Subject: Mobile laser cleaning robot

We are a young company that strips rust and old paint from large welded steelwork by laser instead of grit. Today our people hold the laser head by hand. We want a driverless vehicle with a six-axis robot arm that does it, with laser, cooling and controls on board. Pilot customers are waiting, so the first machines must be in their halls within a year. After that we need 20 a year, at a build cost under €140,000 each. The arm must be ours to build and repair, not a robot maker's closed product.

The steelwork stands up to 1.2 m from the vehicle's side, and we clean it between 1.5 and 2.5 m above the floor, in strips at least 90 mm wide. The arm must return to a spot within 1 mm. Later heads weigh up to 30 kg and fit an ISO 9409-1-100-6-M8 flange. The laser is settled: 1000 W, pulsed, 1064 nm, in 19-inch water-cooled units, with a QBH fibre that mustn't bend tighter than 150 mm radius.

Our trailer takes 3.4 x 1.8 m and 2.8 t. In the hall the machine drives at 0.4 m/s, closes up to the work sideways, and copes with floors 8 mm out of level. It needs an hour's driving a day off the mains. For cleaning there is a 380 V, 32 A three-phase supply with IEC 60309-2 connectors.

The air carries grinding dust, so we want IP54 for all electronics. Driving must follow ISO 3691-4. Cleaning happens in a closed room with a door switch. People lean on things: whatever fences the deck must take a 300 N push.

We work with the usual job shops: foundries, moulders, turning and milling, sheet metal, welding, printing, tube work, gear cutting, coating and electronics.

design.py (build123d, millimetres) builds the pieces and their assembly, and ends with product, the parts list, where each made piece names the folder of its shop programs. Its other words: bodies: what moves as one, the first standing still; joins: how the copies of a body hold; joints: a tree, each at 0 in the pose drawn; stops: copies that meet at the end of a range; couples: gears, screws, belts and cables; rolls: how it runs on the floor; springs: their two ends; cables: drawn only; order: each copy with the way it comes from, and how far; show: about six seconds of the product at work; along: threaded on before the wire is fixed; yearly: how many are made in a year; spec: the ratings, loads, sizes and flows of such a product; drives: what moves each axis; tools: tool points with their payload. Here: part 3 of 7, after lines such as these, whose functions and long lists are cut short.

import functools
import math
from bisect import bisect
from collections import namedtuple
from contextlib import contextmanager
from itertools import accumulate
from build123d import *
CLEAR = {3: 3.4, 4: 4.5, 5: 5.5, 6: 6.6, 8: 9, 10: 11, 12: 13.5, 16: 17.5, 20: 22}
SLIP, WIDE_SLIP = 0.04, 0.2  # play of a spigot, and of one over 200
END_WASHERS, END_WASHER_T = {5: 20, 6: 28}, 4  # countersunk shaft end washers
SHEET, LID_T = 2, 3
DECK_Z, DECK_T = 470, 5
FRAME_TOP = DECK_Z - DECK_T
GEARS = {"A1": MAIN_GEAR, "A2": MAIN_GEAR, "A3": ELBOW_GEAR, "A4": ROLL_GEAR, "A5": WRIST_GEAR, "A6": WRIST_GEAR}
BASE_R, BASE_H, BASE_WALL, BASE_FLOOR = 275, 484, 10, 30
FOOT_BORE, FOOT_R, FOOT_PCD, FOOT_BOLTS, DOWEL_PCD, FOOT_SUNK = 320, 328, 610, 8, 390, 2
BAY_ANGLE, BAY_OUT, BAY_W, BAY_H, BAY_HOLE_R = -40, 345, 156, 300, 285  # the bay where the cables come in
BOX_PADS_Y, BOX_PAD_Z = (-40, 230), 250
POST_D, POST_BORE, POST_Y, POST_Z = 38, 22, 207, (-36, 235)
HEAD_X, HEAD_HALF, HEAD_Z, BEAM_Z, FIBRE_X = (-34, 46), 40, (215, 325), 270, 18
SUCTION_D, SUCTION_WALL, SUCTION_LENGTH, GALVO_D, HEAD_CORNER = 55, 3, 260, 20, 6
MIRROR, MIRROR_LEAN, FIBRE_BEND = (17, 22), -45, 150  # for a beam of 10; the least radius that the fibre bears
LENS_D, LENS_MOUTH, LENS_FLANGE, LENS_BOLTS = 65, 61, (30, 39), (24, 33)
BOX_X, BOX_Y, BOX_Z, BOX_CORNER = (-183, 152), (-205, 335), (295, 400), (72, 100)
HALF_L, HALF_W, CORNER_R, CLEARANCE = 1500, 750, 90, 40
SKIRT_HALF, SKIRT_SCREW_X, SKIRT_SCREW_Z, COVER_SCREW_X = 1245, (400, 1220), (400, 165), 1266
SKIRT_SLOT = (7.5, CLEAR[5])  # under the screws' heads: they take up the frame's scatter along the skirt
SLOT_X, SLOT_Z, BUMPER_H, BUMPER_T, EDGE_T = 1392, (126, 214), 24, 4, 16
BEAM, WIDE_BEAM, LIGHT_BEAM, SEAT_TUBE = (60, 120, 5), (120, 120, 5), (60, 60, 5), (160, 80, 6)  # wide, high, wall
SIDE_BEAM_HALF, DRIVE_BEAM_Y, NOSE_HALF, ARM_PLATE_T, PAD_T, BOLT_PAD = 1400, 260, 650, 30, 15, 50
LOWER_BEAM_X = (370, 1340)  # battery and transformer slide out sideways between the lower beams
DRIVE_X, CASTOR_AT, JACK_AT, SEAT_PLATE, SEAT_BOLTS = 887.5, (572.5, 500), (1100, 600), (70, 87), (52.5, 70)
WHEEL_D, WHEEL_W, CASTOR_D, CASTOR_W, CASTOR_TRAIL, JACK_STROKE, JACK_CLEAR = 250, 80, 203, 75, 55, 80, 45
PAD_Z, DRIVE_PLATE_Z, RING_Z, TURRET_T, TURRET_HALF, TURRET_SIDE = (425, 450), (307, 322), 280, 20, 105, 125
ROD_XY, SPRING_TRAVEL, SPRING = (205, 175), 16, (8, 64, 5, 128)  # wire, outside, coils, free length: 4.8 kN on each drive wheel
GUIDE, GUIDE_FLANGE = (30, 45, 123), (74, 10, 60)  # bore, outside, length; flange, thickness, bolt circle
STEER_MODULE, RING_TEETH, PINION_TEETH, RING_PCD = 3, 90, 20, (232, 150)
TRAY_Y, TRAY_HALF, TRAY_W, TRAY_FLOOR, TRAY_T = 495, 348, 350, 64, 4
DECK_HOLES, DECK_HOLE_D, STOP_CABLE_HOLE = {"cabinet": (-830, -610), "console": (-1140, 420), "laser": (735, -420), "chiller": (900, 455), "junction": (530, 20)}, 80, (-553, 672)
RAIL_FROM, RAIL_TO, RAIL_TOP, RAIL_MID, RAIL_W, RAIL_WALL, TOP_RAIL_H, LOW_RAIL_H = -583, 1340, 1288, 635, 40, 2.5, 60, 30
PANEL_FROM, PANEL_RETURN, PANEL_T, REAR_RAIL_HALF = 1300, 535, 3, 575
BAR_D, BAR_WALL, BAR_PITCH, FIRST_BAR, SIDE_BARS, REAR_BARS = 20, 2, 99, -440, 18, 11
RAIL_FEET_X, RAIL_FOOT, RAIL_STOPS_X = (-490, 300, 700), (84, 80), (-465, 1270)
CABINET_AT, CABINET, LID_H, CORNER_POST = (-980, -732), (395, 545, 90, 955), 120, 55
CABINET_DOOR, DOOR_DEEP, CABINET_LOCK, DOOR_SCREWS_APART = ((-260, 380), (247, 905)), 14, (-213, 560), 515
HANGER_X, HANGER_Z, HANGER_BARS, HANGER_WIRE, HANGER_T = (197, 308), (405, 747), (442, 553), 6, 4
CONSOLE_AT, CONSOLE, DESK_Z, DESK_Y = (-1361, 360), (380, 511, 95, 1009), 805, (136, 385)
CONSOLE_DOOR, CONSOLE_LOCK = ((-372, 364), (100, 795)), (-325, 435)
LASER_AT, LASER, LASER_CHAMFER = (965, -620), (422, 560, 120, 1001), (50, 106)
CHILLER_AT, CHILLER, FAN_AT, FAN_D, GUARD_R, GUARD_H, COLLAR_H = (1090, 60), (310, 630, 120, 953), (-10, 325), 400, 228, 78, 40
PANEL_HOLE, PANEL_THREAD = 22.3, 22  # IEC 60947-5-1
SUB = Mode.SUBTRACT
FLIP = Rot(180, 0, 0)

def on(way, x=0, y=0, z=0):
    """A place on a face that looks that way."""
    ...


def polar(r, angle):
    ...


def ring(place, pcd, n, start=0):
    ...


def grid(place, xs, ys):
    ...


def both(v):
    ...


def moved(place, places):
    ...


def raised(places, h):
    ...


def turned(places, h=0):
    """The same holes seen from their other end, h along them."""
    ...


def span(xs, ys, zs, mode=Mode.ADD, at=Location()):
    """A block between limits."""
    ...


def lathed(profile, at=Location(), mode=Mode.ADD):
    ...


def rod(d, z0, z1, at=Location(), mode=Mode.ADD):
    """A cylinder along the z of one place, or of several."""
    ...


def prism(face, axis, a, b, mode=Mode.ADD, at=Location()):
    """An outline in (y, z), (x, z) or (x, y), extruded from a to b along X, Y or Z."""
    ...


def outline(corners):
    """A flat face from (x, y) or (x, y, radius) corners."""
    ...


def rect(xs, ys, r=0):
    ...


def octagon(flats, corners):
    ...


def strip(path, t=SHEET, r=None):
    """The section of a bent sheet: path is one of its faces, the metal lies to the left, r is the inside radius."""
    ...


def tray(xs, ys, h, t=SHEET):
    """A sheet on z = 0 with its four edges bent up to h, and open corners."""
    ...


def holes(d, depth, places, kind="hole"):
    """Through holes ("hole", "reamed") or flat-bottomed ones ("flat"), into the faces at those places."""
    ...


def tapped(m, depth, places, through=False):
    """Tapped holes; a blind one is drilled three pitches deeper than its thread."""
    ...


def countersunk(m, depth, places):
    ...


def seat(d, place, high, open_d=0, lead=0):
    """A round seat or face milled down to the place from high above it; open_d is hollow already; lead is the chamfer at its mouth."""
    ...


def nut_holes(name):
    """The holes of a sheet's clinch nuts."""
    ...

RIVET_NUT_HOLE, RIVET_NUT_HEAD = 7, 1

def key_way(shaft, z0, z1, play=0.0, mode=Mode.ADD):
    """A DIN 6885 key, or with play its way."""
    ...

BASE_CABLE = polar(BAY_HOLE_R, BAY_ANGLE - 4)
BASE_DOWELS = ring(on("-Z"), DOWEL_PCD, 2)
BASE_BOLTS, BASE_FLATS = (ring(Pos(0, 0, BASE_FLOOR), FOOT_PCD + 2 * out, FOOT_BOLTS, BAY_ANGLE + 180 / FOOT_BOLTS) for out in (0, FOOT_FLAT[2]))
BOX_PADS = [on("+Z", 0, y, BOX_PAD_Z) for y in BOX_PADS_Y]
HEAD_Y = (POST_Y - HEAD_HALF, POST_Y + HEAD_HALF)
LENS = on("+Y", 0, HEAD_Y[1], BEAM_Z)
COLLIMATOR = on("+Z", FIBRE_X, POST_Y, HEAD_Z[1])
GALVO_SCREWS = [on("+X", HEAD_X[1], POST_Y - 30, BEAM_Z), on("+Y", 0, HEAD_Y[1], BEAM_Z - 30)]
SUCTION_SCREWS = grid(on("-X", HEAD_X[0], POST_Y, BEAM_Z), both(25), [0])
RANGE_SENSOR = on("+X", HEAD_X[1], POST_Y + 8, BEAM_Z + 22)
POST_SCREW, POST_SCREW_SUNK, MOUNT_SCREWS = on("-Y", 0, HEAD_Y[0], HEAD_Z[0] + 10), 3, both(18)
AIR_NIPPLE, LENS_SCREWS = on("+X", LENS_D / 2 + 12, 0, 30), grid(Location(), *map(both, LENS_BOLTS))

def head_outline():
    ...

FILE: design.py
def make_head_body():
    """The scanner's housing: the beam comes down the collimator, over two mirrors and out through the field lens."""
    with BuildPart() as head:
        prism(head_outline(), "Z", *HEAD_Z)
        seat(46, LENS * Pos(5.5, 0, -52), 52)
        seat(POST_D + 0.2, on("-Z", 0, POST_Y, POST_Z[1]), POST_Z[1] - HEAD_Z[0], 0, 0.5)
        holes(GALVO_D, 18, [on("-Z", 0, POST_Y, POST_Z[1])], "reamed")
        holes(GALVO_D, 36, [on("-Y", FIBRE_X, HEAD_Y[0], BEAM_Z)], "reamed")
        holes(14, 48, [COLLIMATOR])
        tapped(4, 9, ring(COLLIMATOR, 46, 4, 45) + moved(LENS, LENS_SCREWS))
        tapped(5, HEAD_X[1] - FIBRE_X - 6, GALVO_SCREWS[:1], through=True)
        tapped(5, HEAD_HALF - 6, GALVO_SCREWS[1:], through=True)
        holes(11, POST_SCREW_SUNK, [POST_SCREW], "flat")
        holes(CLEAR[6], HEAD_HALF - 14, [POST_SCREW])
        tapped(5, 10, SUCTION_SCREWS)
        tapped(8, 10, [RANGE_SENSOR])
    return head.part


def make_suction_tube():
    """The nozzle beside the beam: the hose of the site's dust extractor goes on its rear end. It lies along z, and is screwed on at +x."""
    r = SUCTION_D / 2
    with BuildPart() as tube:
        rod(SUCTION_D, *both(SUCTION_LENGTH / 2))
        rod(SUCTION_D - 2 * SUCTION_WALL, *both(SUCTION_LENGTH / 2), mode=SUB)
        holes(CLEAR[5], 5, [on("+X", r, 0, z) for z in both(25)])
        holes(10, 5, [on("-X", -r, 0, z) for z in both(25)])
    return tube.part


def make_collimator():
    """The collimator with the fibre's QBH plug locked in it, and the plug's four water nipples."""
    with BuildPart() as unit:
        lathed([(6, 0), (27, 0), (27, 5), (17, 5), (17, 22), (12, 28), (12, 60), (10, 62), (10, 130), (12, 132), (12, 160), (7, 166), (6, 240), (0, 240), (0, 20), (6, 20)])
        rod(7, -20, 20, [on("+X", z=140), on("+X", z=152)])
        rod(CLEAR[4], 0, 5, ring(Location(), 46, 4, 45), SUB)
    return unit.part


def make_field_lens():
    with BuildPart() as lens:
        prism(rect(*map(both, LENS_FLANGE), 3), "Z", 0, 5)
        lathed([(0, 5), (29, 5), (29, 12), (LENS_D / 2, 16), (LENS_D / 2, 40), (LENS_MOUTH / 2, 40), (LENS_MOUTH / 2, 34), (0, 37)])
        rod(7, -14, 0, AIR_NIPPLE)
        rod(CLEAR[4], 0, 5, LENS_SCREWS, SUB)
    return lens.part


def make_galvo_case():
    """The mirror's middle is the origin."""
    with BuildPart() as case:
        rod(GALVO_D - SLIP, -58, -20)
        rod(4.06, -52, -20, mode=SUB)
    return case.part


def make_galvo_mirror():
    with BuildPart() as mirror:
        rod(4, -51.9, 1 - MIRROR[1] / 2)
        span(both(MIRROR[0] / 2), both(0.75), both(MIRROR[1] / 2))
    return mirror.part


def make_range_sensor():
    with BuildPart() as sensor:
        lathed([(0, -8), (4, -8), (4, 0), (25, 0), (25, 78), (23, 80), (0, 80)])
        rod(22, 16, 27, on("+X", z=52))
    return sensor.part


# ---------------------------------------------------------------- fibre box, about A3
BRACKET_X, BRACKET_HALF, BRACKET_T, BRACKET_Y = 100, 135, 4, (BOX_PADS_Y[0] - 40, BOX_PADS_Y[1] + 80)
BOX_FLOOR_SCREWS = grid(Pos(0, 0, BOX_Z[0]), both(120), (BRACKET_Y[0] + 25, BRACKET_Y[1] - 25))
BOX_SIDE_SCREWS = [on(way, x, y, BOX_Z[0] + 14) for way, x in (("-X", BOX_X[0] + SHEET), ("+X", BOX_X[1] - SHEET)) for y in (-40, 280)]


def box_corners(inset=0):
    (x0, x1), (y0, y1), (a, b) = (BOX_X[0] + inset, BOX_X[1] - inset), (BOX_Y[0] + inset, BOX_Y[1] - inset), BOX_CORNER
    return [(x0, y1), (x0, y0 + b), (x0 + a, y0), (x1 - a, y0), (x1, y0 + b), (x1, y1)]


def make_box_bracket():
    t, z0, z1 = BRACKET_T, BOX_PAD_Z, BOX_Z[0] - BRACKET_T
    with BuildPart() as bracket:
        prism(strip([(-BRACKET_HALF, z1), (-BRACKET_X, z1), (-BRACKET_X + 30, z0), (BRACKET_X - 30, z0), (BRACKET_X, z1), (BRACKET_HALF, z1)], t), "Y", *BRACKET_Y)
        for pad in BOX_PADS:
            holes(CLEAR[8], t, raised(grid(pad, both(20), [0]), t))
        nut_holes("Box bracket")
    return bracket.part


def make_box_floor():
    (x0, x1), z = (BOX_X[0] + SHEET, BOX_X[1] - SHEET), BOX_Z[0]
    with BuildPart() as floor:
        prism(outline(box_corners(8)), "Z", z, z + SHEET)
        prism(strip([(x0, z + 26), (x0, z), (x1, z), (x1, z + 26)]), "Y", BOX_Y[0] + BOX_CORNER[1] + 20, BOX_Y[1] - 20)
        prism(rect((x1 - 90, x1 + 5), (BOX_Y[0] - 30, BOX_Y[0] + 50), 5), "Z", z, z + SHEET)  # the tab that the hoses are tied to
        holes(CLEAR[6], SHEET, raised(BOX_FLOOR_SCREWS, SHEET))
        nut_holes("Box floor")
    return floor.part


def make_box_wall():
    a, b, c, d = (Vector(corner) for corner in box_corners()[1:5])
    with BuildPart() as wall:
        prism(strip([tuple(p) for p in (a + (b - a).normalized() * 1.5, b, c, d + (c - d).normalized() * 1.5)]), "Z", BOX_Z[0] + SHEET + 0.5, BOX_Z[1] - SHEET)
    return wall.part


def make_box_top():
    """Open at the front, where fibre and hoses come and go"""
    (x0, x1), low, top = BOX_X, BOX_Z[0] + SHEET + 0.5, BOX_Z[1]
    with BuildPart() as hood:
        prism(strip([(x1, low), (x1, top), (x0, top), (x0, low)]), "Y", BOX_Y[0] + BOX_CORNER[1], BOX_Y[1])
        prism(outline([(x0 + 6, BOX_Y[1]), (x0 + 6, BOX_Y[0] + BOX_CORNER[1] - 8), *box_corners()[2:4], (x1 - 6, BOX_Y[0] + BOX_CORNER[1] - 8), (x1 - 6, BOX_Y[1])]), "Z", top - SHEET, top)
        holes(CLEAR[5], SHEET, raised(BOX_SIDE_SCREWS, SHEET))
    return hood.part


# ---------------------------------------------------------------- bought modules on lugs
Module = namedtuple("Module", "bought size style kg finish")
LUG_T, LUG_OUT = 4, 16
MODULES = {
    "Battery": Module("LiFePO4 battery 48 V 200 Ah with BMS, thermistors, 3 kW charger, 250 A main fuse, drive contactor and 80 A branch fuse", (560, 280, 250), "plugs", 88, "#23407a paint"),
    "Transformer": Module("mains distribution 380 V with 32 A breaker, residual-current relay, earth bar, outgoing fuses and a 7.5 kVA transformer for the arm", (260, 240, 250), "fins", 70, "grey paint"),
    "Vehicle controller": Module("AGV controller with tilt sensor, radio, 48/24 V 10 A converter and four 15 A jack drivers with STO", (240, 100, 110), "plugs", 3, "dark grey paint"),
    "Wheel driver": Module("four-axis servo driver 48 V, 2 x 100 A and 2 x 30 A peak, with brake outputs and STO", (240, 150, 110), "fins", 5, "aluminium"),
    "Track sensor": Module("magnetic track sensor and tag reader 24 V", (180, 40, 60), "plugs", 0.6, "black plastic"),
    "Junction box": Module("resolver converter and junction box 24 V, IP65", (210, 110, 225), "lid", 5, "black paint"),
    "Supply module": Module("servo supply module 400 V 3-phase, 565 V DC link 25 A", (270, 100, 240), "plugs", 7, "grey paint"),
    "Servo pack": Module("three-axis servo pack 565 V, 3 x 40 A peak, resolver inputs and STO", (270, 100, 240), "plugs", 6, "dark grey paint"),
    "Mains filter": Module("mains filter 400 V 25 A with fuses", (230, 70, 110), "lid", 3, "aluminium"),
    "Robot computer": Module("robot control computer 24 V 90 W with safety board, fieldbus master, pendant and network ports", (150, 160, 240), "plugs", 6, "zinc steel"),
    "Power supply": Module("switch-mode power supply 400 V to 24 V 20 A", (130, 65, 125), "fins", 1.3, "aluminium"),
    "Contactor": Module("safety contactor 400 V 32 A, coil 24 V", (90, 55, 100), "plugs", 0.6, "white plastic"),
    "Braking resistor": Module("braking resistor 22 ohm 800 W with thermal switch", (380, 110, 60), "fins", 3, "aluminium"),
    "Scan card": Module("laser and galvo control card 24 V with two mirror drivers and fieldbus port", (200, 125, 60), "plugs", 0.9, "dark grey paint"),
    "Safety controller": Module("two-channel safety controller 24 V with safe speed and steering monitor, PL e", (120, 110, 115), "plugs", 0.7, "yellow plastic"),
    "Air valve": Module("air filter, regulator and solenoid valve 24 V, 8 bar, for 6 mm hose", (110, 60, 150), "plugs", 0.9, "aluminium"),
    "Laser module": Module("pulsed fibre laser module 1000 W 50 mJ 1064 nm, 19 inch, water-cooled", (445, 440, 220), "plugs", 62, "#5b6f9e paint"),
    "Laser supply": Module("laser diode supply 380 V 6 kW, 19 inch, with interlock input", (445, 440, 175), "fins", 38, "zinc steel"),
    "Compressor": Module("hermetic compressor 380 V 1.5 kW with overload cut-out", (170, 170, 320), "round", 22, "black paint"),
    "Water tank": Module("stainless tank 20 l with evaporator coil, heater, temperature probe and level switch", (230, 250, 380), "lid", 12, "stainless steel"),
    "Water pump": Module("centrifugal pump 380 V 0.55 kW, 2 m3/h at 38 m, two circuits", (120, 120, 290), "round", 9, "#23407a paint"),
    "Condenser": Module("finned condenser 8 kW with air duct, throttle and pressure switches", (500, 60, 660), "fins", 15, "aluminium"),
    "Chiller starter": Module("starter box 380 V with contactors and overload relays for compressor, pump, heater and fan, 24 V sensor inputs and a two-contact ready relay", (110, 56, 120), "plugs", 1.4, "grey paint"),
}
FRONT_SOCKETS = ("Battery", "Transformer", "Junction box", "Track sensor", "Braking resistor", "Laser module", "Laser supply", "Condenser")


def several(name, n, d):
    return {f"{name} {k + 1}": d for k in range(n)}

SOCKETS = {  # one for each lead, hose or pipe, with that one's diameter
    "Battery": {"to isolator": 16, "from isolator": 16, "drive plus": 16, "drive minus": 16, "control plus": 9, "control minus": 9, "charger": 10, "contactor": 5},
    "Transformer": {**several("earth", 7, 4), "console": 8, "chiller": 10, "charger": 10, "laser": 12, "cabinet": 14, "earth 8": 4, "mains": 18},
    "Vehicle controller": {"plus": 9, "minus": 9, "bus": 6, "24 V": 7, "safety": 6, "robot": 6, **several("jack", 4, 7), **several("track", 2, 5)},
    "Wheel driver": {"front wheel": 14, "front steering": 9, "plus": 16, "minus": 16, "bus": 6, "STO": 5, "rear steering": 9, "rear wheel": 14},
    "Track sensor": {"signal": 5},
    "Junction box": {**{axis: 6 for axis in GEARS}, "bus": 7},
    "Supply module": {"mains": 12, "resistor": 8, **several("link", 2, 12)},
    "Servo pack": {"bus": 6, "brakes": 6, **several("motor", 3, 12), "link": 12},
    "Mains filter": {"out": 12, "control": 8, **several("earth", 2, 4), "in": 12},
    "Robot computer": {"supply": 6, "safety": 7, "resolvers": 7, "contactor": 5, "brakes": 6, **several("pack", 2, 6), "status": 5, "scan card": 6, "vehicle": 6, "pendant": 6, "network": 6},
    "Power supply": {**several("out", 4, 6), **several("earth", 2, 4), "mains": 8},
    "Contactor": {"load": 12, "coil": 5, "line": 12},
    "Braking resistor": {"link": 8},
    "Scan card": {"laser": 7, **several("mirror", 2, 5), "range": 5, "screen": 6, "robot": 6, "supply": 6},
    "Safety controller": {"supply": 7, "vehicle": 6, "STO": 5, "drive contactor": 5, "robot": 7, "laser contactor": 5, "laser interlock": 6, "key": 4, "room": 4, **several("scanner", 2, 5), **several("edge", 2, 4),
                          **several("rail stop", 4, 5), **several("button", 8, 4), "lamps": 6, "lamp supply": 6, "cooling": 5, "mains plug": 5, "enabling": 5, "mode": 4},
    "Air valve": {"in": 6, "coil": 4, "out": 6},
    "Laser module": {"water in": 12, "water out": 12, "diodes": 14, "control": 7, "fibre": 6},
    "Laser supply": {"earth": 4, "diodes": 14, "interlock": 6, "mains": 12},
    "Compressor": {"suction": 10, "power": 7, "discharge": 10},
    "Water tank": {"liquid": 8, "level switch": 4, "temperature": 4, "heater": 7, "gas": 10},
    "Water pump": {**several("flow", 2, 12), "power": 7, **several("gauge", 2, 6)},
    "Condenser": {"liquid": 8, "pressure": 4, "gas": 10},
    "Chiller starter": {"mains": 10, "control": 6, "heater": 7, "fan": 6, "Compressor": 7, "Water pump": 7, "level switch": 4, "temperature": 4, "pressure": 4, **several("flow", 2, 4), "alarm": 5},
}
SIDE_SOCKETS = {  # the pump stands below the water's level and draws from the tank's foot
    "Water tank": {"outlet": (16, on("+Y", 85, 127, 50)), "drain": (12, on("-X", -117, 0, 40)), "level": (6, on("-X", -117, -75, 310)), "filler": (16, Pos(0, -95, 376))},
    "Water pump": {"suction": (16, on("-X", -60, 0, 50))},
}


def lug_screw(name):
    return 8 if MODULES[name].kg > 65 else 5


def lugs(name, place=Location()):
    w, d, h = MODULES[name].size
    return grid(place, both(w / 2 + LUG_OUT), both(d / 2 - 20) if d >= 120 else [0])


def sockets(name):
    """A module's keyed sockets as (lead's diameter, place), in rows on its top or its front."""
    (w, d, h), leads = MODULES[name].size, SOCKETS[name]
    face = on("-Y", 0, -d / 2 - 2, h / 2) if name in FRONT_SOCKETS else Pos(0, 0, h - 4)
    room, cell = 0.55 * d if MODULES[name].style == "round" else 0.9 * w, max(leads.values()) + 8
    rows = math.ceil(len(leads) / (room // cell))
    across = math.ceil(len(leads) / rows)
    pitch = max(cell, 2 * room / 3 / max(across - 1, 1))
    spots = [face * Pos((k % across - (across - 1) / 2) * pitch, (k // across - (rows - 1) / 2) * cell) for k in range(len(leads))]
    return dict(zip(leads, zip(leads.values(), spots))) | SIDE_SOCKETS.get(name, {})


def make_module(name):
    (w, d, h), style = MODULES[name].size, MODULES[name].style
    h -= 10 * (name not in FRONT_SOCKETS)
    with BuildPart() as module:
        prism(rect(both(w / 2 + LUG_OUT + 10), both(d / 2), 4), "Z", 0, LUG_T)
        if style == "round":
            lathed([(0, LUG_T), (d / 2 - 2, LUG_T), (d / 2 - 2, h - 30), (d / 2 - 12, h - 10), (d / 4, h), (0, h)])
        else:
            prism(rect(both(w / 2), both(d / 2), 4), "Z", LUG_T, h)
        if style == "fins":
            for k in range(-4, 4):
                span(((k + 0.3) * w / 10, (k + 0.7) * w / 10), both(d), (0.8 * h, h), SUB)
        if style == "lid":
            prism(rect(both(w / 2 + 2), both(d / 2 + 2), 6), "Z", h - 22, h)
        for lead_d, place in sockets(name).values():
            rod(lead_d + 6, -32, 4, place)
            rod(lead_d + 2, 0, 4, place, SUB)
        rod(CLEAR[lug_screw(name)], 0, LUG_T, lugs(name), SUB)
    return module.part


def module_nuts(modules, t):
    return [(lug_screw(name), t, lugs(name, place)) for name, place in modules]


# ---------------------------------------------------------------- frame: each beam lies along x under z = 0
SIDE_Y = HALF_W - SHEET - BEAM[0] / 2
INSIDE_Y = SIDE_Y - BEAM[0] / 2
BEAM_UNDER = FRAME_TOP - BEAM[1]
MAIN_X, END_X = SKIRT_SCREW_X
NOSE_X = HALF_L - SHEET - BEAM[0] / 2
ARM_PLATE_HALF = MAIN_X - WIDE_BEAM[0] / 2
LOWER_TOP = SKIRT_SCREW_Z[1] + LIGHT_BEAM[1] / 2
SEAT_FROM, SEAT_UNDER = DRIVE_BEAM_Y - BEAM[0] / 2, BEAM_UNDER - SEAT_TUBE[1] - PAD_T
RAIL_Y, REAR_RAIL_X = HALF_W - PANEL_T - RAIL_W / 2, HALF_L - PANEL_T - RAIL_W / 2
SIDE_SCREWS_X, CROSS_SCREWS, NOSE_SCREW_Y = (250, 560, 1130), ((-30, 560), (30, 300)), 450
TRAY_BOLTS_Y = both(TRAY_W / 2 - 45)
TUBES = {  # section and length
    "Side beam": (BEAM, 2 * SIDE_BEAM_HALF), "Lower beam": (LIGHT_BEAM, LOWER_BEAM_X[1] - LOWER_BEAM_X[0]), "Frame post": (LIGHT_BEAM, BEAM_UNDER - LOWER_TOP),
    "Main cross beam": (WIDE_BEAM, 2 * INSIDE_Y), "End cross beam": (BEAM, 2 * INSIDE_Y), "Plate beam": (WIDE_BEAM, 2 * ARM_PLATE_HALF),
    "Drive beam": (BEAM, END_X - MAIN_X - (BEAM[0] + WIDE_BEAM[0]) / 2), "Nose arm": (BEAM, NOSE_X - END_X - BEAM[0]), "Nose beam": (BEAM, 2 * NOSE_HALF),
    "Wheel seat": (SEAT_TUBE, SIDE_Y + 22 - SEAT_FROM), "Cabinet foot": ((40, CABINET[2], 3), CABINET[1]),
    "Top rail": ((RAIL_W, TOP_RAIL_H, RAIL_WALL), RAIL_TO - RAIL_FROM), "Low rail": ((RAIL_W, LOW_RAIL_H, RAIL_WALL), RAIL_TO - RAIL_FROM - TOP_RAIL_H),
    "Rail post": ((RAIL_W, TOP_RAIL_H, RAIL_WALL), RAIL_TOP - DECK_Z), "Chiller bearer": ((RAIL_W, LOW_RAIL_H, RAIL_WALL), 2 * CHILLER[0] - 12),
    "Rear top rail": ((RAIL_W, TOP_RAIL_H, RAIL_WALL), 2 * REAR_RAIL_HALF), "Rear low rail": ((RAIL_W, LOW_RAIL_H, RAIL_WALL), 2 * REAR_RAIL_HALF),
}


MITRED = ("Top rail", "Rail post")  # at their -x end


def tube_radius(wall):
    return 2 * wall


def box_tube(name):
    (w, h, wall), length = TUBES[name]
    r = tube_radius(wall)
    prism(rect(both(w / 2), (-h, 0), r) - rect(both(w / 2 - wall), (wall - h, -wall), r - wall), "X", *both(length / 2))
    if name in MITRED:
        prism(outline([(-length / 2, 0), (-length / 2, -h), (h - length / 2, -h)]), "Y", *both(w), SUB)


def make_plain_tube(name):
    with BuildPart() as tube:
        box_tube(name)
    return tube.part


def skirt_holes(z, sides, middle=0):
    return [on("-Y", side * x - middle, -BEAM[0] / 2, z) for side in sides for x in (*SKIRT_SCREW_X, COVER_SCREW_X)]


def make_side_beam():
    with BuildPart() as beam:
        box_tube("Side beam")
        tapped(5, BEAM[2], [Pos(side * x, 0) for side in both(1) for x in SIDE_SCREWS_X], through=True)
        tapped(5, BEAM[2], skirt_holes(SKIRT_SCREW_Z[0] - FRAME_TOP, both(1)), through=True)
    return beam.part


def make_lower_beam():
    with BuildPart() as beam:
        box_tube("Lower beam")
        tapped(5, LIGHT_BEAM[2], skirt_holes(-LIGHT_BEAM[1] / 2, [1], sum(LOWER_BEAM_X) / 2), through=True)
    return beam.part


def make_main_cross_beam():
    with BuildPart() as beam:
        box_tube("Main cross beam")
        tapped(5, WIDE_BEAM[2], [Pos(side * along, -out) for side in both(1) for out, along in CROSS_SCREWS], through=True)
    return beam.part


def make_nose_beam():
    with BuildPart() as beam:
        box_tube("Nose beam")
        tapped(5, BEAM[2], grid(Location(), both(NOSE_SCREW_Y), [0]), through=True)
    return beam.part


def make_wheel_pad():
    """Carries the threads of a castor or jack."""
    with BuildPart() as pad:
        prism(rect(both(SEAT_PLATE[0]), both(SEAT_PLATE[1]), 10), "Z", 0, PAD_T)
        tapped(10, PAD_T, SEAT_HOLES, through=True)
    return pad.part


def make_bolt_pad():
    """Carries the thread of a rail foot or tray."""
    with BuildPart() as pad:
        prism(rect(both(BOLT_PAD / 2), both(BOLT_PAD / 2), 3), "Z", -PAD_T, 0)
        tapped(10, PAD_T, [Location()], through=True)
    return pad.part


def make_arm_plate():
    with BuildPart() as plate:
        prism(rect(both(ARM_PLATE_HALF), both(ARM_PLATE_HALF), 10), "Z", -ARM_PLATE_T, 0)
        holes(FOOT_BORE, ARM_PLATE_T, [Location()])
        seat(2 * FOOT_R + 4, Pos(0, 0, -FOOT_SUNK), FOOT_SUNK, FOOT_BORE)  # faced after welding
        tapped(20, ARM_PLATE_T - FOOT_SUNK, raised(BASE_BOLTS, -BASE_FLOOR - FOOT_SUNK), through=True)
        holes(16, ARM_PLATE_T - FOOT_SUNK, turned(BASE_DOWELS, FOOT_SUNK), "reamed")
        holes(DECK_HOLE_D, ARM_PLATE_T, [Pos(*BASE_CABLE)])
    return plate.part


def rod_places(z):
    return grid(Pos(0, 0, z), both(ROD_XY[0]), both(ROD_XY[1]))


def make_drive_pad():
    with BuildPart() as pad:
        prism(rect(both(ROD_XY[0] + 35), both(SEAT_FROM), 10), "Z", *PAD_Z)
        tapped(20, PAD_Z[1] - PAD_Z[0], rod_places(PAD_Z[1]), through=True)
        holes(200, PAD_Z[1] - PAD_Z[0], [Pos(0, 0, PAD_Z[1])])
    return pad.part


# ---------------------------------------------------------------- deck and body covers
DECK_GAP = 0.5
DECK_EDGE = (HALF_L - SHEET - DECK_GAP, HALF_W - SHEET - DECK_GAP, CORNER_R - SHEET - DECK_GAP)
DECK_SCREWS = [Pos(i * x, j * y, DECK_Z) for i in both(1) for j in both(1)
               for x, y in [*((x, SIDE_Y) for x in SIDE_SCREWS_X), *((MAIN_X + out, along) for out, along in CROSS_SCREWS), (NOSE_X, NOSE_SCREW_Y)]]
CABINET_PLACE, CONSOLE_PLACE = Pos(*CABINET_AT, DECK_Z), Pos(*CONSOLE_AT, DECK_Z) * Rot(0, 0, -90)
LASER_PLACE, CHILLER_PLACE = Pos(*LASER_AT, DECK_Z), Pos(*CHILLER_AT, DECK_Z)
CABINET_BOLTS, CONSOLE_BOLTS = grid(Location(), both(CABINET[0] - 20), (92, 402)), grid(Location(), both(300), (60, 440))
JUNCTION = [("Junction box", Pos(388, 20, DECK_Z) * Rot(0, 0, 90))]
FOOT_REACH, FOOT_LUG, CASTOR_INSET = RAIL_Y - RAIL_W / 2 - INSIDE_Y + BOLT_PAD / 2, 52, (50, 50)
RAIL_FEET = [*(Pos(x, side * (RAIL_Y - RAIL_W / 2), DECK_Z) * Rot(0, 0, -90 * side) for side in both(1) for x in RAIL_FEET_X),
             Pos(REAR_RAIL_X - RAIL_W / 2, 0, DECK_Z) * Rot(0, 0, 180)]


def cabinet_castors(size):
    """Under the four corners, each with its foot turned outward."""
    half, depth, under, top = size
    return [Pos(side * (half - CASTOR_INSET[0]), y, under) * Rot(0, 0, 90 - 90 * side) for side in both(1) for y in (CASTOR_INSET[1], depth - CASTOR_INSET[1])]


CASTOR_LUGS = [place * castor * Pos(FOOT_LUG, 0, -size[2]) for place, size in ((LASER_PLACE, LASER), (CHILLER_PLACE, CHILLER)) for castor in cabinet_castors(size)]


def deck_plate(face, name=None):
    """A deck plate with those of the deck's holes that fall on it."""
    box = face.bounding_box()
    here = lambda places: [p for p in places if box.min.X < p.position.X < box.max.X]
    with BuildPart() as plate:
        prism(face, "Z", FRAME_TOP, DECK_Z)
        countersunk(5, DECK_T, here(DECK_SCREWS))
        holes(CLEAR[10], DECK_T, here([p * Pos(FOOT_REACH, 0) for p in RAIL_FEET]))
        if name:
            nut_holes(name)
            holes(DECK_HOLE_D, DECK_T, here([Pos(*spot, DECK_Z) for spot in DECK_HOLES.values()]))
        if stops := here([Pos(STOP_CABLE_HOLE[0], y, DECK_Z) for y in both(STOP_CABLE_HOLE[1])]):
            holes(16, DECK_T, stops)
        if here([JUNCTION[0][1]]):
            tapped(5, DECK_T, lugs(*JUNCTION[0]), through=True)
    return plate.part


def make_cable_bush(hole):
    """Lines a hole that cables pass"""
    r = hole / 2
    with BuildPart() as bush:
        lathed([(r - 2, -6), (r - 0.5, -6), (r, -5), (r, 0), (r + 3, 0), (r + 3, 1.5), (r - 1, 1.5), (r - 2, 0.5)])
    return bush.part


def lane(name, k):
    """Where a lead passes one of the deck's holes: each takes the next place on a spiral."""
    return polar(6.2 * math.sqrt(k + 1) if name == "console" else 8.5 * math.sqrt(k + 0.5), 137.5 * k)


def make_cable_seal(hole, leads):
    """A bush with a slit membrane that closes round each lead, given as (diameter, place)"""
    with BuildPart() as seal:
        add(make_cable_bush(hole))
        rod(hole, -1, 1.5)
        for d, spot in leads:
            rod(d, -1, 1.5, Pos(*spot), SUB)
    return seal.part


def make_end_deck(side):
    x, y, r = DECK_EDGE
    return deck_plate(outline([(side * (MAIN_X + DECK_GAP), -y), (side * x, -y, r), (side * x, y, r), (side * (MAIN_X + DECK_GAP), y)]), "Rear deck" if side > 0 else "Front deck")


def make_middle_deck():
    opening = Face(Wire.make_circle(FOOT_R + 5)) + Rot(0, 0, BAY_ANGLE) * rect((0, BAY_OUT + 8), both(BAY_W / 2 + 8), 18)
    return deck_plate(rect(both(MAIN_X - DECK_GAP), both(DECK_EDGE[1])) - opening)


SKIRT_SCREWS = [on("-Y", side * x, -HALF_W, z) for side in both(1) for x in SKIRT_SCREW_X for z in SKIRT_SCREW_Z]
COVER_SCREWS = [on(way, COVER_SCREW_X, y, z) for way, y in (("-Y", -HALF_W), ("+Y", HALF_W)) for z in SKIRT_SCREW_Z]
BUMPER_SCREWS = [*(on(way, 1320, y, CLEARANCE + BUMPER_H / 2) for way, y in (("-Y", -HALF_W), ("+Y", HALF_W))), *(on("+X", HALF_L, y, CLEARANCE + BUMPER_H / 2) for y in (-540, 0, 540))]
# The scanners look out from two opposite corners, their axes just outside the skirt: each sees 270 degrees, along its end and one whole flank, so that all four sides are watched.
# The safety controller sets their fields by speed and steering angle (ISO 3691-4).
SCANNER_PLATE_T, SCANNER_HALF = 4, 38
SCANNER_AT = (SLOT_X + SCANNER_HALF + 6, HALF_W + 4, SLOT_Z[0] + SCANNER_PLATE_T)
SCANNERS = [Rot(0, 0, turn) * Pos(*SCANNER_AT) * Rot(0, 0, 180) for turn in (0, 180)]
SCANNER_SCREWS = grid(Location(), both(22), [-14])
# A well in the rear cover keeps inlet, isolators and sockets behind the bumper
# The inlet lies on its side, earth pin toward -y: the connector, 80 wide, has the well's 100 of height, and its hinge and open lid 180 along it.
WELL_SIZE, INLET_Y = (620, 104, 54), -20
WELL = on("+X", HALF_L - SHEET - WELL_SIZE[2], 0, 283)
INLET_SCREWS, INLET_HOLE, INLET_T, INLET_SHROUD = grid(Location(), both(30), both(30)), 57, 6, (63.4, 55.5, 46)  # IEC 60309-2, 32 A, 3P+N+E; flange 75 square
WELL_UNITS = {name: WELL * Pos(y, 0, SHEET) for name, y in (("Battery isolator", -180), ("Mains inlet", INLET_Y), ("Supply isolator", 200))}
WELL_FITTINGS = {name: WELL * Pos(y, 0, SHEET) for name, y in (("Air coupling", 275), ("Interlock socket", -265))}
# The connector's sleeve, 72 across, pushes a roller back as it goes on and so opens the wheels' stop circuit, whether the lead is live or dead.
PLUG_SWITCH, PLUG_SWITCH_SCREWS = WELL_UNITS["Mains inlet"] * Pos(-75, -16), grid(Location(), [0], both(23))
PLUNGER, PLUNGER_REACH = on("+X", z=30), 45.5
ISOLATOR_TERMINALS = grid(on("-Z", z=-50), both(13), [0])
SCANNER_LEAD, EDGE_LEAD = (600, 204), on("+X", HALF_L, 270, CLEARANCE + BUMPER_H / 2)
TRACK_SENSOR, SENSOR_DROP = [("Track sensor", on("-Z", 1425, 0, SLOT_Z[0] - SHEET) * Rot(0, 0, -90))], 24  # on spacers, its face is 40 above the tape and level with the cover's edge


def make_side_skirt():
    with BuildPart() as skirt:
        prism(rect(both(SKIRT_HALF), (CLEARANCE, DECK_Z), 2), "Y", -HALF_W, SHEET - HALF_W)
        for place in SKIRT_SCREWS:
            slots(place, [0], [0], SKIRT_SLOT)
    return skirt.part


def wrap_round(out, t, start=SKIRT_HALF + 2):
    """The plan of a band round the vehicle's end, whose outside lies out beyond the cover's."""
    x, y = HALF_L + out, HALF_W + out
    return strip([(start, -y), (x, -y), (x, y), (start, y)], t, CORNER_R + out - t)


def make_end_cover(inlet):
    with BuildPart() as cover:
        prism(wrap_round(0, SHEET), "Z", CLEARANCE, DECK_Z)
        span((SLOT_X, HALF_L + 1), both(HALF_W + 1), (0, SLOT_Z[1]), SUB)
        holes(CLEAR[5], SHEET, COVER_SCREWS)
        nut_holes("Rear cover" if inlet else "Front cover")
        if inlet:
            prism(rect(both(WELL_SIZE[0] / 2 - SHEET), both(WELL_SIZE[1] / 2 - SHEET), 3), "Z", WELL_SIZE[2], WELL_SIZE[2] + SHEET, SUB, WELL)
    return cover.part


def make_inlet_well():
    with BuildPart() as well:
        with BuildPart(mode=Mode.PRIVATE) as sheet:
            tray(both(WELL_SIZE[0] / 2), both(WELL_SIZE[1] / 2), WELL_SIZE[2])
        add(WELL * sheet.part)
        holes(INLET_HOLE, SHEET, WELL_UNITS.values())
        holes(PANEL_HOLE, SHEET, [*WELL_FITTINGS.values(), PLUG_SWITCH])
        nut_holes("Inlet well")
    return well.part


def well_flange(deep):
    prism(rect(both(37.5), both(37.5), 6), "Z", 0, INLET_T)
    rod(INLET_HOLE - 1, -deep, 0)
    rod(CLEAR[5], 0, INLET_T, INLET_SCREWS, SUB)


def make_isolator():
    """A rotary switch whose handle takes a padlock; like the buttons it has no joint here"""
    with BuildPart() as switch:
        well_flange(54)
        lathed([(0, INLET_T), (30, INLET_T), (30, 14), (22, 18), (0, 18)])
        span(both(6), both(29), (14, 42))
        rod(9, -6, 6, on("+X", 0, 18, 32), SUB)
        rod(20, 0, 4, ISOLATOR_TERMINALS, SUB)
    return switch.part


def make_mains_inlet():
    outside, inside, long = INLET_SHROUD
    with BuildPart() as inlet:
        well_flange(42)
        lathed([(inside / 2, INLET_T), (outside / 2, INLET_T), (outside / 2, INLET_T + long), (inside / 2, INLET_T + long)])
        span((-outside / 2 - 4, -inside / 2 - 1), both(2.5), (INLET_T, INLET_T + long))  # the key, beside the earth pin
        earth_pin, *pins = ring(Location(), 30.3, 5, 180)
        rod(6, INLET_T, INLET_T + long - 1, pins)
        rod(8, INLET_T, INLET_T + long - 1, earth_pin)
    return inlet.part


def make_plug_switch():
    with BuildPart() as switch:
        prism(rect(both(10), both(29), 4), "Z", 0, LUG_T)
        prism(rect(both(25), both(15), 3), "Z", 0, 42)
        rod(PANEL_THREAD, -20, 0)
        rod(10, 5, 25, PLUNGER, SUB)
        rod(CLEAR[5], 0, LUG_T, PLUG_SWITCH_SCREWS, SUB)
    return switch.part


def make_switch_plunger():
    """Like the buttons it has a stroke, but no joint here"""
    with BuildPart() as plunger:
        rod(10, 12, PLUNGER_REACH - 7, PLUNGER)
        rod(14, -2, 2, PLUNGER * Pos(0, 0, PLUNGER_REACH - 7) * Rot(0, 90, 0))
    return plunger.part


def make_cover_band():
    """The cover under the scanners' slot, butt-welded to its legs and ground flush."""
    with BuildPart() as band:
        prism(wrap_round(0, SHEET, SLOT_X), "Z", CLEARANCE, SLOT_Z[0])
        nut_holes("Cover band")
        holes(10, SHEET, [EDGE_LEAD])
    return band.part


def make_scanner_shelf():
    x, y, r, z = HALF_L - SHEET, HALF_W - SHEET, CORNER_R - SHEET, SLOT_Z[0] - SHEET
    with BuildPart() as shelf:
        prism(outline([(SLOT_X + 8, -y), (x, -y, r), (x, y, r), (SLOT_X + 8, y)]), "Z", z, z + SHEET)
        prism(strip([(SLOT_X - SHEET, SLOT_Z[1] + 16), (SLOT_X - SHEET, z), (SLOT_X + 8, z)]), "Y", -y, y)
        holes(16, SHEET, [on("+X", SLOT_X, *SCANNER_LEAD)])
        nut_holes("Scanner shelf")
    return shelf.part


def make_bumper_strip():
    with BuildPart() as bumper:
        prism(wrap_round(BUMPER_T, BUMPER_T), "Z", CLEARANCE, CLEARANCE + BUMPER_H)
        countersunk(5, BUMPER_T, raised(BUMPER_SCREWS, BUMPER_T))
        holes(10, BUMPER_T, raised([EDGE_LEAD], BUMPER_T))
    return bumper.part


def make_safety_edge():
    with BuildPart() as edge:
        prism(wrap_round(BUMPER_T + EDGE_T, EDGE_T), "Z", CLEARANCE + 1, CLEARANCE + BUMPER_H - 1)
    return edge.part


def make_scanner_plate():
    """It stands out past the scanner and takes a knock before it."""
    half = SCANNER_HALF + 4
    with BuildPart() as plate:
        prism(outline([(-half, -half, 30), (half, -half, 30), (half, 2 * half, 5), (-half, 2 * half, 5)]), "Z", -SCANNER_PLATE_T, 0)
        holes(CLEAR[5], SCANNER_PLATE_T, SCANNER_SCREWS)
    return plate.part


def make_laser_scanner():
    with BuildPart() as scanner:
        prism(rect(both(SCANNER_HALF), both(SCANNER_HALF), 30), "Z", 0, 42)
        lathed([(0, 42), (28, 42), (36, 72), (36, 80), (0, 80)])
        rod(5, 0, 10, SCANNER_SCREWS, SUB)
    return scanner.part


TRAY_MODULES = {"Battery tray": [("Battery", Pos(0, 0, TRAY_FLOOR) * Rot(0, 0, 180))],
                "Power tray": [("Transformer", Pos(-165, 0, TRAY_FLOOR)), ("Vehicle controller", Pos(165, 100, TRAY_FLOOR)), ("Wheel driver", Pos(165, -70, TRAY_FLOOR))]}
TRAY_TOP = BEAM_UNDER - PAD_T
TRAY_BOLTS = grid(on("-Z", z=TRAY_TOP - TRAY_T), both(MAIN_X), TRAY_BOLTS_Y)


def make_tray(name):
    x, flange = TRAY_HALF, MAIN_X + 30
    with BuildPart() as cradle:
        prism(strip([(flange, TRAY_TOP), (x, TRAY_TOP), (x, TRAY_FLOOR), (-x, TRAY_FLOOR), (-x, TRAY_TOP), (-flange, TRAY_TOP)], TRAY_T, 5), "Y", *both(TRAY_W / 2))
        holes(CLEAR[10], TRAY_T, TRAY_BOLTS)
        nut_holes(name)
    return cradle.part


# ---------------------------------------------------------------- steered drive wheel, about its axis on the floor
STEER_OFF = STEER_MODULE * (RING_TEETH + PINION_TEETH) / 2
AXLE = on("-Y", 0, TURRET_SIDE, WHEEL_D / 2)
STEER_MOTOR = Pos(0, -STEER_OFF, RING_Z - TURRET_T)
OUTER_RING_BOLTS = ring(Pos(0, 0, DRIVE_PLATE_Z[0]), RING_PCD[0], 8, 22.5)
INNER_RING_BOLTS = [on("-Z", *polar(RING_PCD[1] / 2, a), RING_Z) for a in (55, 90, 125, 235, 270, 305)]
GUIDE_Z = [DRIVE_PLATE_Z[0] - GUIDE_FLANGE[1] / 2 + end for end in both(GUIDE[2] / 2)]
GUIDE_SCREWS = [p for place in rod_places(DRIVE_PLATE_Z[0]) for p in ring(place * FLIP, GUIDE_FLANGE[2], 4, 45)]
ROD_TIP, WHEEL_SEAT, STOP_WASHER = GUIDE_Z[0] - SPRING_TRAVEL, TURRET_SIDE - 20, (40, 10.5, 5)
WHEEL_SOCKET, STEERING_SOCKET = on("-Z", 0, 25, -170), on("-Y", 0, -40, -142)
# The motors' leads come down the steering axis through the slewing ring, and a cleat under the turret holds them off the tyre.
TURRET_LEADS, TURRET_WINDOW = {"wheel": (14, 6), "steering": (9, -8)}, (82, 24)  # diameter, and how far beside the axis
CLEAT, CLEAT_SCREWS = (16, 64, 20), grid(Location(), [0], both(24))
CLEAT_PLACE = on("-Z", TURRET_HALF - 11, 0, RING_Z - TURRET_T)
PINION_Z, PINION_HUB, PINION_BORE, BACKLASH = (24, 44), (40, 4), 20, 0.25
PINION_SEAT = PINION_Z[1] - END_WASHER_T


def spur_outline(module, teeth):
    """Involute teeth, one of them on +x."""
    r = module * teeth / 2
    base = r * math.cos(math.radians(20))
    involute = lambda radius: math.tan(a := math.acos(min(base / radius, 1))) - a
    half = lambda radius: math.degrees((math.pi * module / 2 - BACKLASH) / (2 * r) + involute(r) - involute(radius))
    steps = (-1.25, 0, 1) if teeth > 40 else (-1.25, -0.6, -0.3, 0, 0.35, 0.7, 1)
    radii = [r + s * module for s in steps]
    return outline([polar(radius, 360 * k / teeth + side * half(radius)) for k in range(teeth) for side, flank in ((-1, radii), (1, radii[::-1])) for radius in flank])


def guide_rod_profile():
    r, shoulder = GUIDE[0] / 2 - 0.03, GUIDE_Z[1] + SPRING_TRAVEL
    return [(0, ROD_TIP), (r - 1, ROD_TIP), (r, ROD_TIP + 1), (r, shoulder), (20, shoulder), (20, PAD_Z[0]), (8.2, PAD_Z[0]), (8.2, PAD_Z[0] + 4), (10, PAD_Z[0] + 4), (10, PAD_Z[1] - 2.5), (8.5, PAD_Z[1] - 1), (0, PAD_Z[1] - 1)]


def make_guide_rod():
    with BuildPart() as guide:
        lathed(guide_rod_profile())
        tapped(10, 20, [on("-Z", z=ROD_TIP)])
        holes(12, 40, [on("+X", 20, 0, PAD_Z[0] - 25)])  # for a tommy bar
    return guide.part


def make_sleeve(outside, bore, length):
    with BuildPart() as sleeve:
        rod(outside, 0, length)
        rod(bore, 0, length, mode=SUB)
    return sleeve.part


def make_guide_bush():
    """Long enough that the wheel's pull, 300 below its middle, doesn't jam it; z = 0 lies on the plate's underside."""
    (bore, outside, length), (flange, t, pcd) = GUIDE, GUIDE_FLANGE
    ends = [z - DRIVE_PLATE_Z[0] for z in GUIDE_Z]
    with BuildPart() as bush:
        rod(outside, *ends)
        rod(flange, -t, 0)
        rod(bore, *ends, mode=SUB)
        rod(CLEAR[6], -t, 0, ring(Location(), pcd, 4, 45), SUB)
    return bush.part


def make_drive_spring():
    return make_sleeve(SPRING[1], SPRING[1] - 2 * SPRING[0], PAD_Z[0] - DRIVE_PLATE_Z[1])


def make_drive_plate():
    z0, z1 = DRIVE_PLATE_Z
    with BuildPart() as plate:
        prism(rect(both(ROD_XY[0] + 42), both(ROD_XY[1] + 42), 42), "Z", z0, z1)
        holes(GUIDE[1] + 2, z1 - z0, rod_places(z1))  # each bush finds its rod before its screws are tightened
        tapped(6, z1 - z0, GUIDE_SCREWS, through=True)
        holes(CLEAR[8], z1 - z0, raised(OUTER_RING_BOLTS, z1 - z0))
        holes(110, z1 - z0, [Pos(0, 0, z1)])
    return plate.part


def make_slewing_outer_ring():
    with BuildPart() as outer:
        prism(Rot(0, 0, -90) * spur_outline(STEER_MODULE, RING_TEETH), "Z", RING_Z + 3, DRIVE_PLATE_Z[0])
        rod(196, RING_Z, DRIVE_PLATE_Z[0], mode=SUB)
        rod(8, -18, 0, OUTER_RING_BOLTS, SUB)
    return outer.part


def make_slewing_inner_ring():
    with BuildPart() as inner:
        rod(195.94, RING_Z, DRIVE_PLATE_Z[0] - 3)
        rod(110, RING_Z, DRIVE_PLATE_Z[0], mode=SUB)
        rod(8, -18, 0, INNER_RING_BOLTS, SUB)
    return inner.part


def make_turret_top():
    front, (left, right) = -STEER_OFF - 52, both(TURRET_HALF)
    with BuildPart() as top:
        prism(outline([(left, TURRET_SIDE), (left, front, 30), (right, front, 30), (right, TURRET_SIDE)]), "Z", RING_Z - TURRET_T, RING_Z)
        holes(100, TURRET_T, [Pos(0, 0, RING_Z)])
        prism(rect((0, TURRET_WINDOW[0]), both(TURRET_WINDOW[1]), 10), "Z", RING_Z - TURRET_T, RING_Z, SUB)
        tapped(5, 12, moved(CLEAT_PLACE, CLEAT_SCREWS))
        holes(CLEAR[8], TURRET_T, turned(INNER_RING_BOLTS))
        holes(62, TURRET_T, [STEER_MOTOR * FLIP])  # the motor slides in its screw holes to set the backlash
        tapped(6, TURRET_T, ring(STEER_MOTOR * FLIP, 100, 4, 45), through=True)
    return top.part


def make_cable_cleat():
    """Its two halves are drawn as one"""
    long, wide, high = CLEAT
    with BuildPart() as cleat:
        prism(rect(both(long / 2), both(wide / 2), 3), "Z", 0, high)
        for d, y in TURRET_LEADS.values():
            rod(d, *both(long), on("+X", 0, -y, high / 2), SUB)
        rod(CLEAR[5], 0, high, CLEAT_SCREWS, SUB)
    return cleat.part


def make_turret_side():
    """Welded under the top, from both sides."""
    low, high, (left, right) = CLEARANCE + 5, RING_Z - TURRET_T, both(TURRET_HALF)
    with BuildPart() as side:
        prism(outline([(left, high), (left, low, 30), (right, low, 30), (right, high)]), "Y", TURRET_SIDE - TURRET_T, TURRET_SIDE)
        holes(112, TURRET_T, [AXLE * FLIP])
        tapped(10, TURRET_T, ring(AXLE * FLIP, 165, 4, 45), through=True)
    return side.part


def make_wheel_motor_case():
    with BuildPart() as case:
        prism(octagon(140, 190), "Z", -12, 0)
        rod(110, 0, 77)
        prism(octagon(112, 130), "Z", -170, -12)
        rod(28, -20, 4, WHEEL_SOCKET)
        rod(22, 0, 4, WHEEL_SOCKET, SUB)
        rod(50.06, 20, 77, mode=SUB)
        rod(CLEAR[10], -12, 0, ring(Location(), 165, 4, 45), SUB)
    return case.part


def make_wheel_motor_output():
    with BuildPart() as output:
        lathed([(0, 20.1), (25, 20.1), (25, 77.1), (52, 77.1), (52, WHEEL_SEAT), (20, WHEEL_SEAT), (20, WHEEL_SEAT + 6), (0, WHEEL_SEAT + 6)])
        rod(10, WHEEL_SEAT - 20, WHEEL_SEAT, ring(Location(), 76, 6), SUB)
    return output.part


def make_drive_wheel():
    r, w, web = WHEEL_D / 2, WHEEL_W / 2, WHEEL_SEAT - TURRET_SIDE
    with BuildPart() as wheel:
        lathed([(20.02, web), (92, web), (96, -w), (r - 4, -w), (r, 4 - w), (r, w - 4), (r - 4, w), (96, w), (92, web + 12), (20.02, web + 12)])
        rod(CLEAR[10], -w, w, ring(Location(), 76, 6), SUB)
    return wheel.part


def make_steering_motor_case():
    with BuildPart() as case:
        prism(octagon(90, 116), "Z", -10, 0)
        rod(60, 0, 3)
        rod(80, -85, -10)
        prism(octagon(64, 76), "Z", -195, -85)
        rod(20, -12, 4, STEERING_SOCKET)
        rod(15, 0, 4, STEERING_SOCKET, SUB)
        rod(20.06, -50, 3, mode=SUB)
        rod(CLEAR[6], -10, 0, ring(Location(), 100, 4, 45), SUB)
    return case.part


def make_steering_motor_shaft():
    with BuildPart() as shaft:
        rod(PINION_BORE - 0.02, -49.9, PINION_SEAT - 0.5)
        rod(26, 3.1, PINION_HUB[1])
        key_way(PINION_BORE, PINION_HUB[1] + 4, PINION_SEAT - 4)
        rod(6, PINION_SEAT - 16.5, PINION_SEAT, mode=SUB)
    return shaft.part


def make_steering_pinion():
    with BuildPart() as pinion:
        prism(spur_outline(STEER_MODULE, PINION_TEETH), "Z", *PINION_Z)
        rod(*PINION_HUB, PINION_Z[0])
        rod(PINION_BORE, 0, PINION_Z[1], mode=SUB)
        rod(END_WASHERS[6] + 1, PINION_SEAT, PINION_Z[1], mode=SUB)
        key_way(PINION_BORE, 0, PINION_Z[1], 0.3, SUB)
    return pinion.part


# ---------------------------------------------------------------- castors and jacks, under their seats
SEAT_HOLES = grid(FLIP, both(SEAT_BOLTS[0]), both(SEAT_BOLTS[1]))
CASTOR_AXLE = on("+Y", -CASTOR_TRAIL, 0, CASTOR_D / 2 - SEAT_UNDER)
JACK_FOOT, JACK_SOCKET = JACK_CLEAR - SEAT_UNDER, on("-Z", 0, 92, -159)


def seat_plate():
    prism(rect(both(SEAT_PLATE[0]), both(SEAT_PLATE[1]), 10), "Z", -8, 0)
    rod(CLEAR[10], 0, 8, SEAT_HOLES, SUB)


def make_castor_plate():
    with BuildPart() as plate:
        seat_plate()
        rod(100, -20, -8)
        rod(30, -34, -20)
    return plate.part


def make_castor_fork():
    x, z, gap = -CASTOR_TRAIL, CASTOR_D / 2 - SEAT_UNDER, CASTOR_W / 2 + 3
    with BuildPart() as fork:
        rod(100, -40, -20.05)
        for a, b in ((gap, gap + 7), (-gap - 7, -gap)):
            prism(outline([(25, -30), (-28, -30), (x - 28, z + 10, 20), (x - 15, z - 28, 15), (x + 25, z - 22, 15)]), "Y", a, b)
        rod(20, -gap - 1, gap + 1, CASTOR_AXLE)
        rod(32, 0, 8, [CASTOR_AXLE * Pos(0, 0, gap + 7), CASTOR_AXLE * Pos(0, 0, -gap - 15)])
        rod(30.06, -34.05, -20, mode=SUB)
    return fork.part


def make_castor_wheel():
    r, w = CASTOR_D / 2, CASTOR_W / 2
    with BuildPart() as wheel:
        lathed([(10.03, -w - 2.9), (26, -w - 2.9), (30, -8), (76, -8), (80, -w), (r - 4, -w), (r, 4 - w), (r, w - 4), (r - 4, w), (80, w), (76, 8), (30, 8), (26, w + 2.9), (10.03, w + 2.9)])
    return wheel.part


def make_jack_case():
    with BuildPart() as case:
        seat_plate()
        rod(84, JACK_FOOT + 22, -8)
        rod(64, -155, -30, Pos(0, 92))
        span(both(26), (0, 92), (-62, -30))
        rod(18, -6, 4, JACK_SOCKET)
        rod(13, 0, 4, JACK_SOCKET, SUB)
        rod(62.1, -70 - JACK_STROKE - 12, -58, mode=SUB)
        rod(50.06, JACK_FOOT, -60, mode=SUB)
    return case.part


def make_jack_ram():
    with BuildPart() as ram:
        lathed([(0, JACK_FOOT), (58, JACK_FOOT), (58, JACK_FOOT + 10), (25, JACK_FOOT + 18), (25, -70 - 12), (31, -70 - 12), (31, -58), (0, -58)])
    return ram.part


# ---------------------------------------------------------------- guard rails
RAIL_MIDDLE, BAR_LENGTH = (RAIL_FROM + RAIL_TO) / 2, RAIL_TOP - TOP_RAIL_H - RAIL_MID
STOP_SCREWS = grid(Location(), both(36), [0])
RAIL_NUTS = [Pos(x - RAIL_MIDDLE, 0) * p for x in RAIL_STOPS_X for p in STOP_SCREWS]


def make_top_rail():
    with BuildPart() as rail:
        box_tube("Top rail")
        holes(RIVET_NUT_HOLE, RAIL_WALL, RAIL_NUTS)
    return rail.part


def make_rail_bar():
    return make_sleeve(BAR_D, BAR_D - 2 * BAR_WALL, BAR_LENGTH)

def make_corner_panel():
    half = (RAIL_TOP - DECK_Z) / 2
    with BuildPart() as panel:
        prism(strip([(PANEL_FROM, -HALF_W), (HALF_L, -HALF_W), (HALF_L, -PANEL_RETURN)], PANEL_T, CORNER_R - PANEL_T), "Z", -half, half)
    return panel.part


def make_rail_foot():
    long, half = RAIL_FOOT[0], RAIL_FOOT[1] / 2
    with BuildPart() as foot:
        prism(outline([(0, -half), (long, -half, 20), (long, half, 20), (0, half)]), "Z", 0, PAD_T)
        holes(CLEAR[10], PAD_T, [Pos(FOOT_REACH, 0, PAD_T)])
    return foot.part


def tube_end(name, end):
    """The middle of a tube's end, looking out."""
    (w, h, wall), length = TUBES[name]
    return on("+X" if end > 0 else "-X", end * length / 2, 0, -h / 2)


def make_tube_plug(name):
    (w, h, wall), _ = TUBES[name]
    r = tube_radius(wall)
    with BuildPart() as plug:
        prism(rect(both(w / 2), both(h / 2), r), "Z", 0, 3)
        prism(rect(both(w / 2 - wall), both(h / 2 - wall), r - wall), "Z", -17, 0)
        prism(rect(both(w / 2 - wall - 3), both(h / 2 - wall - 3), 1), "Z", -17, 0, SUB)
    return plug.part


def make_stop_station():
    with BuildPart() as station:
        prism(rect(both(45), both(18), 6), "Z", 0, LUG_T)
        prism(rect(both(28), both(18), 6), "Z", LUG_T, 16)
        rod(CLEAR[5], 0, LUG_T, STOP_SCREWS, SUB)
        rod(16, 6, 16, mode=SUB)
    return station.part


def make_stop_mushroom():
    with BuildPart() as head:
        lathed([(0, 6), (8, 6), (8, 24), (20, 24), (20, 31), (14, 36), (0, 38)])
    return head.part


# ---------------------------------------------------------------- parts that a nut holds in a 22 mm hole
PANEL_HEADS = {  # (radius, z) above the panel
    "button": [(15, 0), (15, 8), (12, 10), (11, 15), (0, 15)],
    "stop": [(17, 0), (17, 10), (12, 12), (12, 24), (28, 24), (28, 36), (20, 43), (0, 45)],
    "isolator": [(30, 0), (30, 8), (24, 12), (20, 28), (0, 28)],
    "gauge": [(32, 0), (32, 24), (29, 26), (29, 22), (0, 22)],
    "union": [(17, 0), (17, 12), (10, 14), (10, 44), (7, 44), (7, 20), (0, 20)],
    "reducing union": [(17, 0), (17, 12), (10, 14), (10, 44), (3.5, 44), (3.5, 20), (0, 20)],
    "coupling": [(15, 0), (15, 6), (6, 7), (6, 20), (3.5, 20), (3.5, 8), (0, 8)],
    "key": [(15, 0), (15, 8), (12, 10), (11, 15), (6, 15), (6, 13), (0, 13)],
    "socket": [(15, 0), (15, 4), (11, 5), (11, 16), (8, 16), (8, 4), (0, 4)],
    "filler": [(20, 0), (20, 6), (28, 8), (28, 22), (25, 25), (0, 25)],
    "sight": [(16, 0), (16, 7), (11, 8), (10, 6), (0, 7)],
    "drain": [(15, 0), (15, 8), (11, 10), (11, 30), (7, 31), (7, 44), (5, 44), (5, 31), (0, 31)],
    "beacon": [(50, 0), (50, 12), (52, 14), (52, 46), (0, 46)],
    "tower": [(32, 0), (32, 8), (13, 14), (13, 150), (34, 158), (34, 256), (26, 256), (26, 376), (34, 376), (34, 394), (30, 398), (0, 398)],
}
BARREL_L = 16


def barrel():
    lathed([(0, -42), (9, -42), (9, -BARREL_L), (PANEL_THREAD / 2, -BARREL_L), (PANEL_THREAD / 2, 0), (0, 0)])


def make_panel_part(head):
    with BuildPart() as part:
        barrel()
        lathed([(0, 0), *PANEL_HEADS[head]])
        if head == "isolator":
            span(both(5), both(27), (8, 36))
        if head == "drain":
            span(both(4), (0, 22), (14, 26))
    return part.part


def make_display(w, h):
    with BuildPart() as display:
        barrel()
        prism(rect(both(w / 2), both(h / 2), 10), "Z", 0, 7)
        prism(rect(both(w / 2 - 10), both(h / 2 - 10), 4), "Z", 6, 7, SUB)
    return display.part


def make_beacon_dome():
    with BuildPart() as dome:
        lathed([(47, 46), (50, 46), (43, 140), (37, 147), (0, 148), (0, 145), (40, 140)])
    return dome.part


# ---------------------------------------------------------------- doors: the cabinet's front is y = 0, and a door stands before it
HINGE_D, HINGE_HALF, HINGE_LIFT, DOOR_LAP = 12, 36, 28, 20
DOOR_FACE = -DOOR_DEEP - 1
DOOR_SEAL, PANEL_SEAL_T = (5, 12, 15), 1.5  # from the door's edge, wide, high when free
STATUS_PANEL = on("-Y", -87, DOOR_FACE, 815)
DOOR_SCREWS = grid(on("-Y", CABINET_LOCK[0], DOOR_FACE, sum(CABINET_DOOR[1]) / 2), [0], both(DOOR_SCREWS_APART / 2))  # they shut the fixing points for locking rods
HANGER_SCREWS = [on("-Y", x, DOOR_FACE, z) for z in HANGER_BARS for x in (HANGER_X[0] + 25, HANGER_X[1] - 25)]


def hinge_places(door):
    (x0, x1), (z0, z1) = door
    return [Pos(x1 + 8, -8, z) for z in (z0 + 48, z1 - 48)]


def door_opening(door):
    (x0, x1), (z0, z1) = door
    return rect((x0 + DOOR_LAP, x1 - DOOR_LAP), (z0 + DOOR_LAP, z1 - 2 * DOOR_LAP), 8)


def door_leaf(door, lock):
    (x0, x1), (z0, z1) = door
    with BuildPart() as leaf:
        tray((x0, x1), (-z1, -z0), DOOR_DEEP)
    add(on("+Y", 0, DOOR_FACE) * leaf.part)
    holes(PANEL_HOLE, SHEET, [on("-Y", lock[0], DOOR_FACE, lock[1])])


def make_cabinet_door():
    with BuildPart() as door:
        door_leaf(CABINET_DOOR, CABINET_LOCK)
        holes(PANEL_HOLE, SHEET, [STATUS_PANEL])
        nut_holes("Cabinet door")
    return door.part


def make_console_door():
    with BuildPart() as door:
        door_leaf(CONSOLE_DOOR, CONSOLE_LOCK)
    return door.part


def make_door_seal(door):
    """A hollow profile stuck in the door, at its free height: the cabinet's front squeezes it by 2. It is drawn solid"""
    ((x0, x1), (z0, z1)), (edge, wide, high) = door, DOOR_SEAL
    outer, inner = (rect((x0 + inset, x1 - inset), (z0 + inset, z1 - inset), 22 - inset) for inset in (edge, edge + wide))
    with BuildPart() as seal:
        prism(outer - inner, "Y", DOOR_FACE + SHEET, DOOR_FACE + SHEET + high)
    return seal.part


def make_hinge_pin_half():
    with BuildPart() as half:
        rod(HINGE_D, -HINGE_HALF, 0)
        rod(7, 0, 26)
        span(both(3), (0, 8), (-HINGE_HALF, -2))
    return half.part


def make_hinge_door_half():
    with BuildPart() as half:
        rod(HINGE_D, 0, HINGE_HALF)
        span((-8, 0), both(3), (2, HINGE_HALF))
        rod(7.08, 0, HINGE_LIFT, mode=SUB)
    return half.part


CAM_Z = DOOR_FACE - SHEET  # the cam's face bears on the back of the cabinet's front
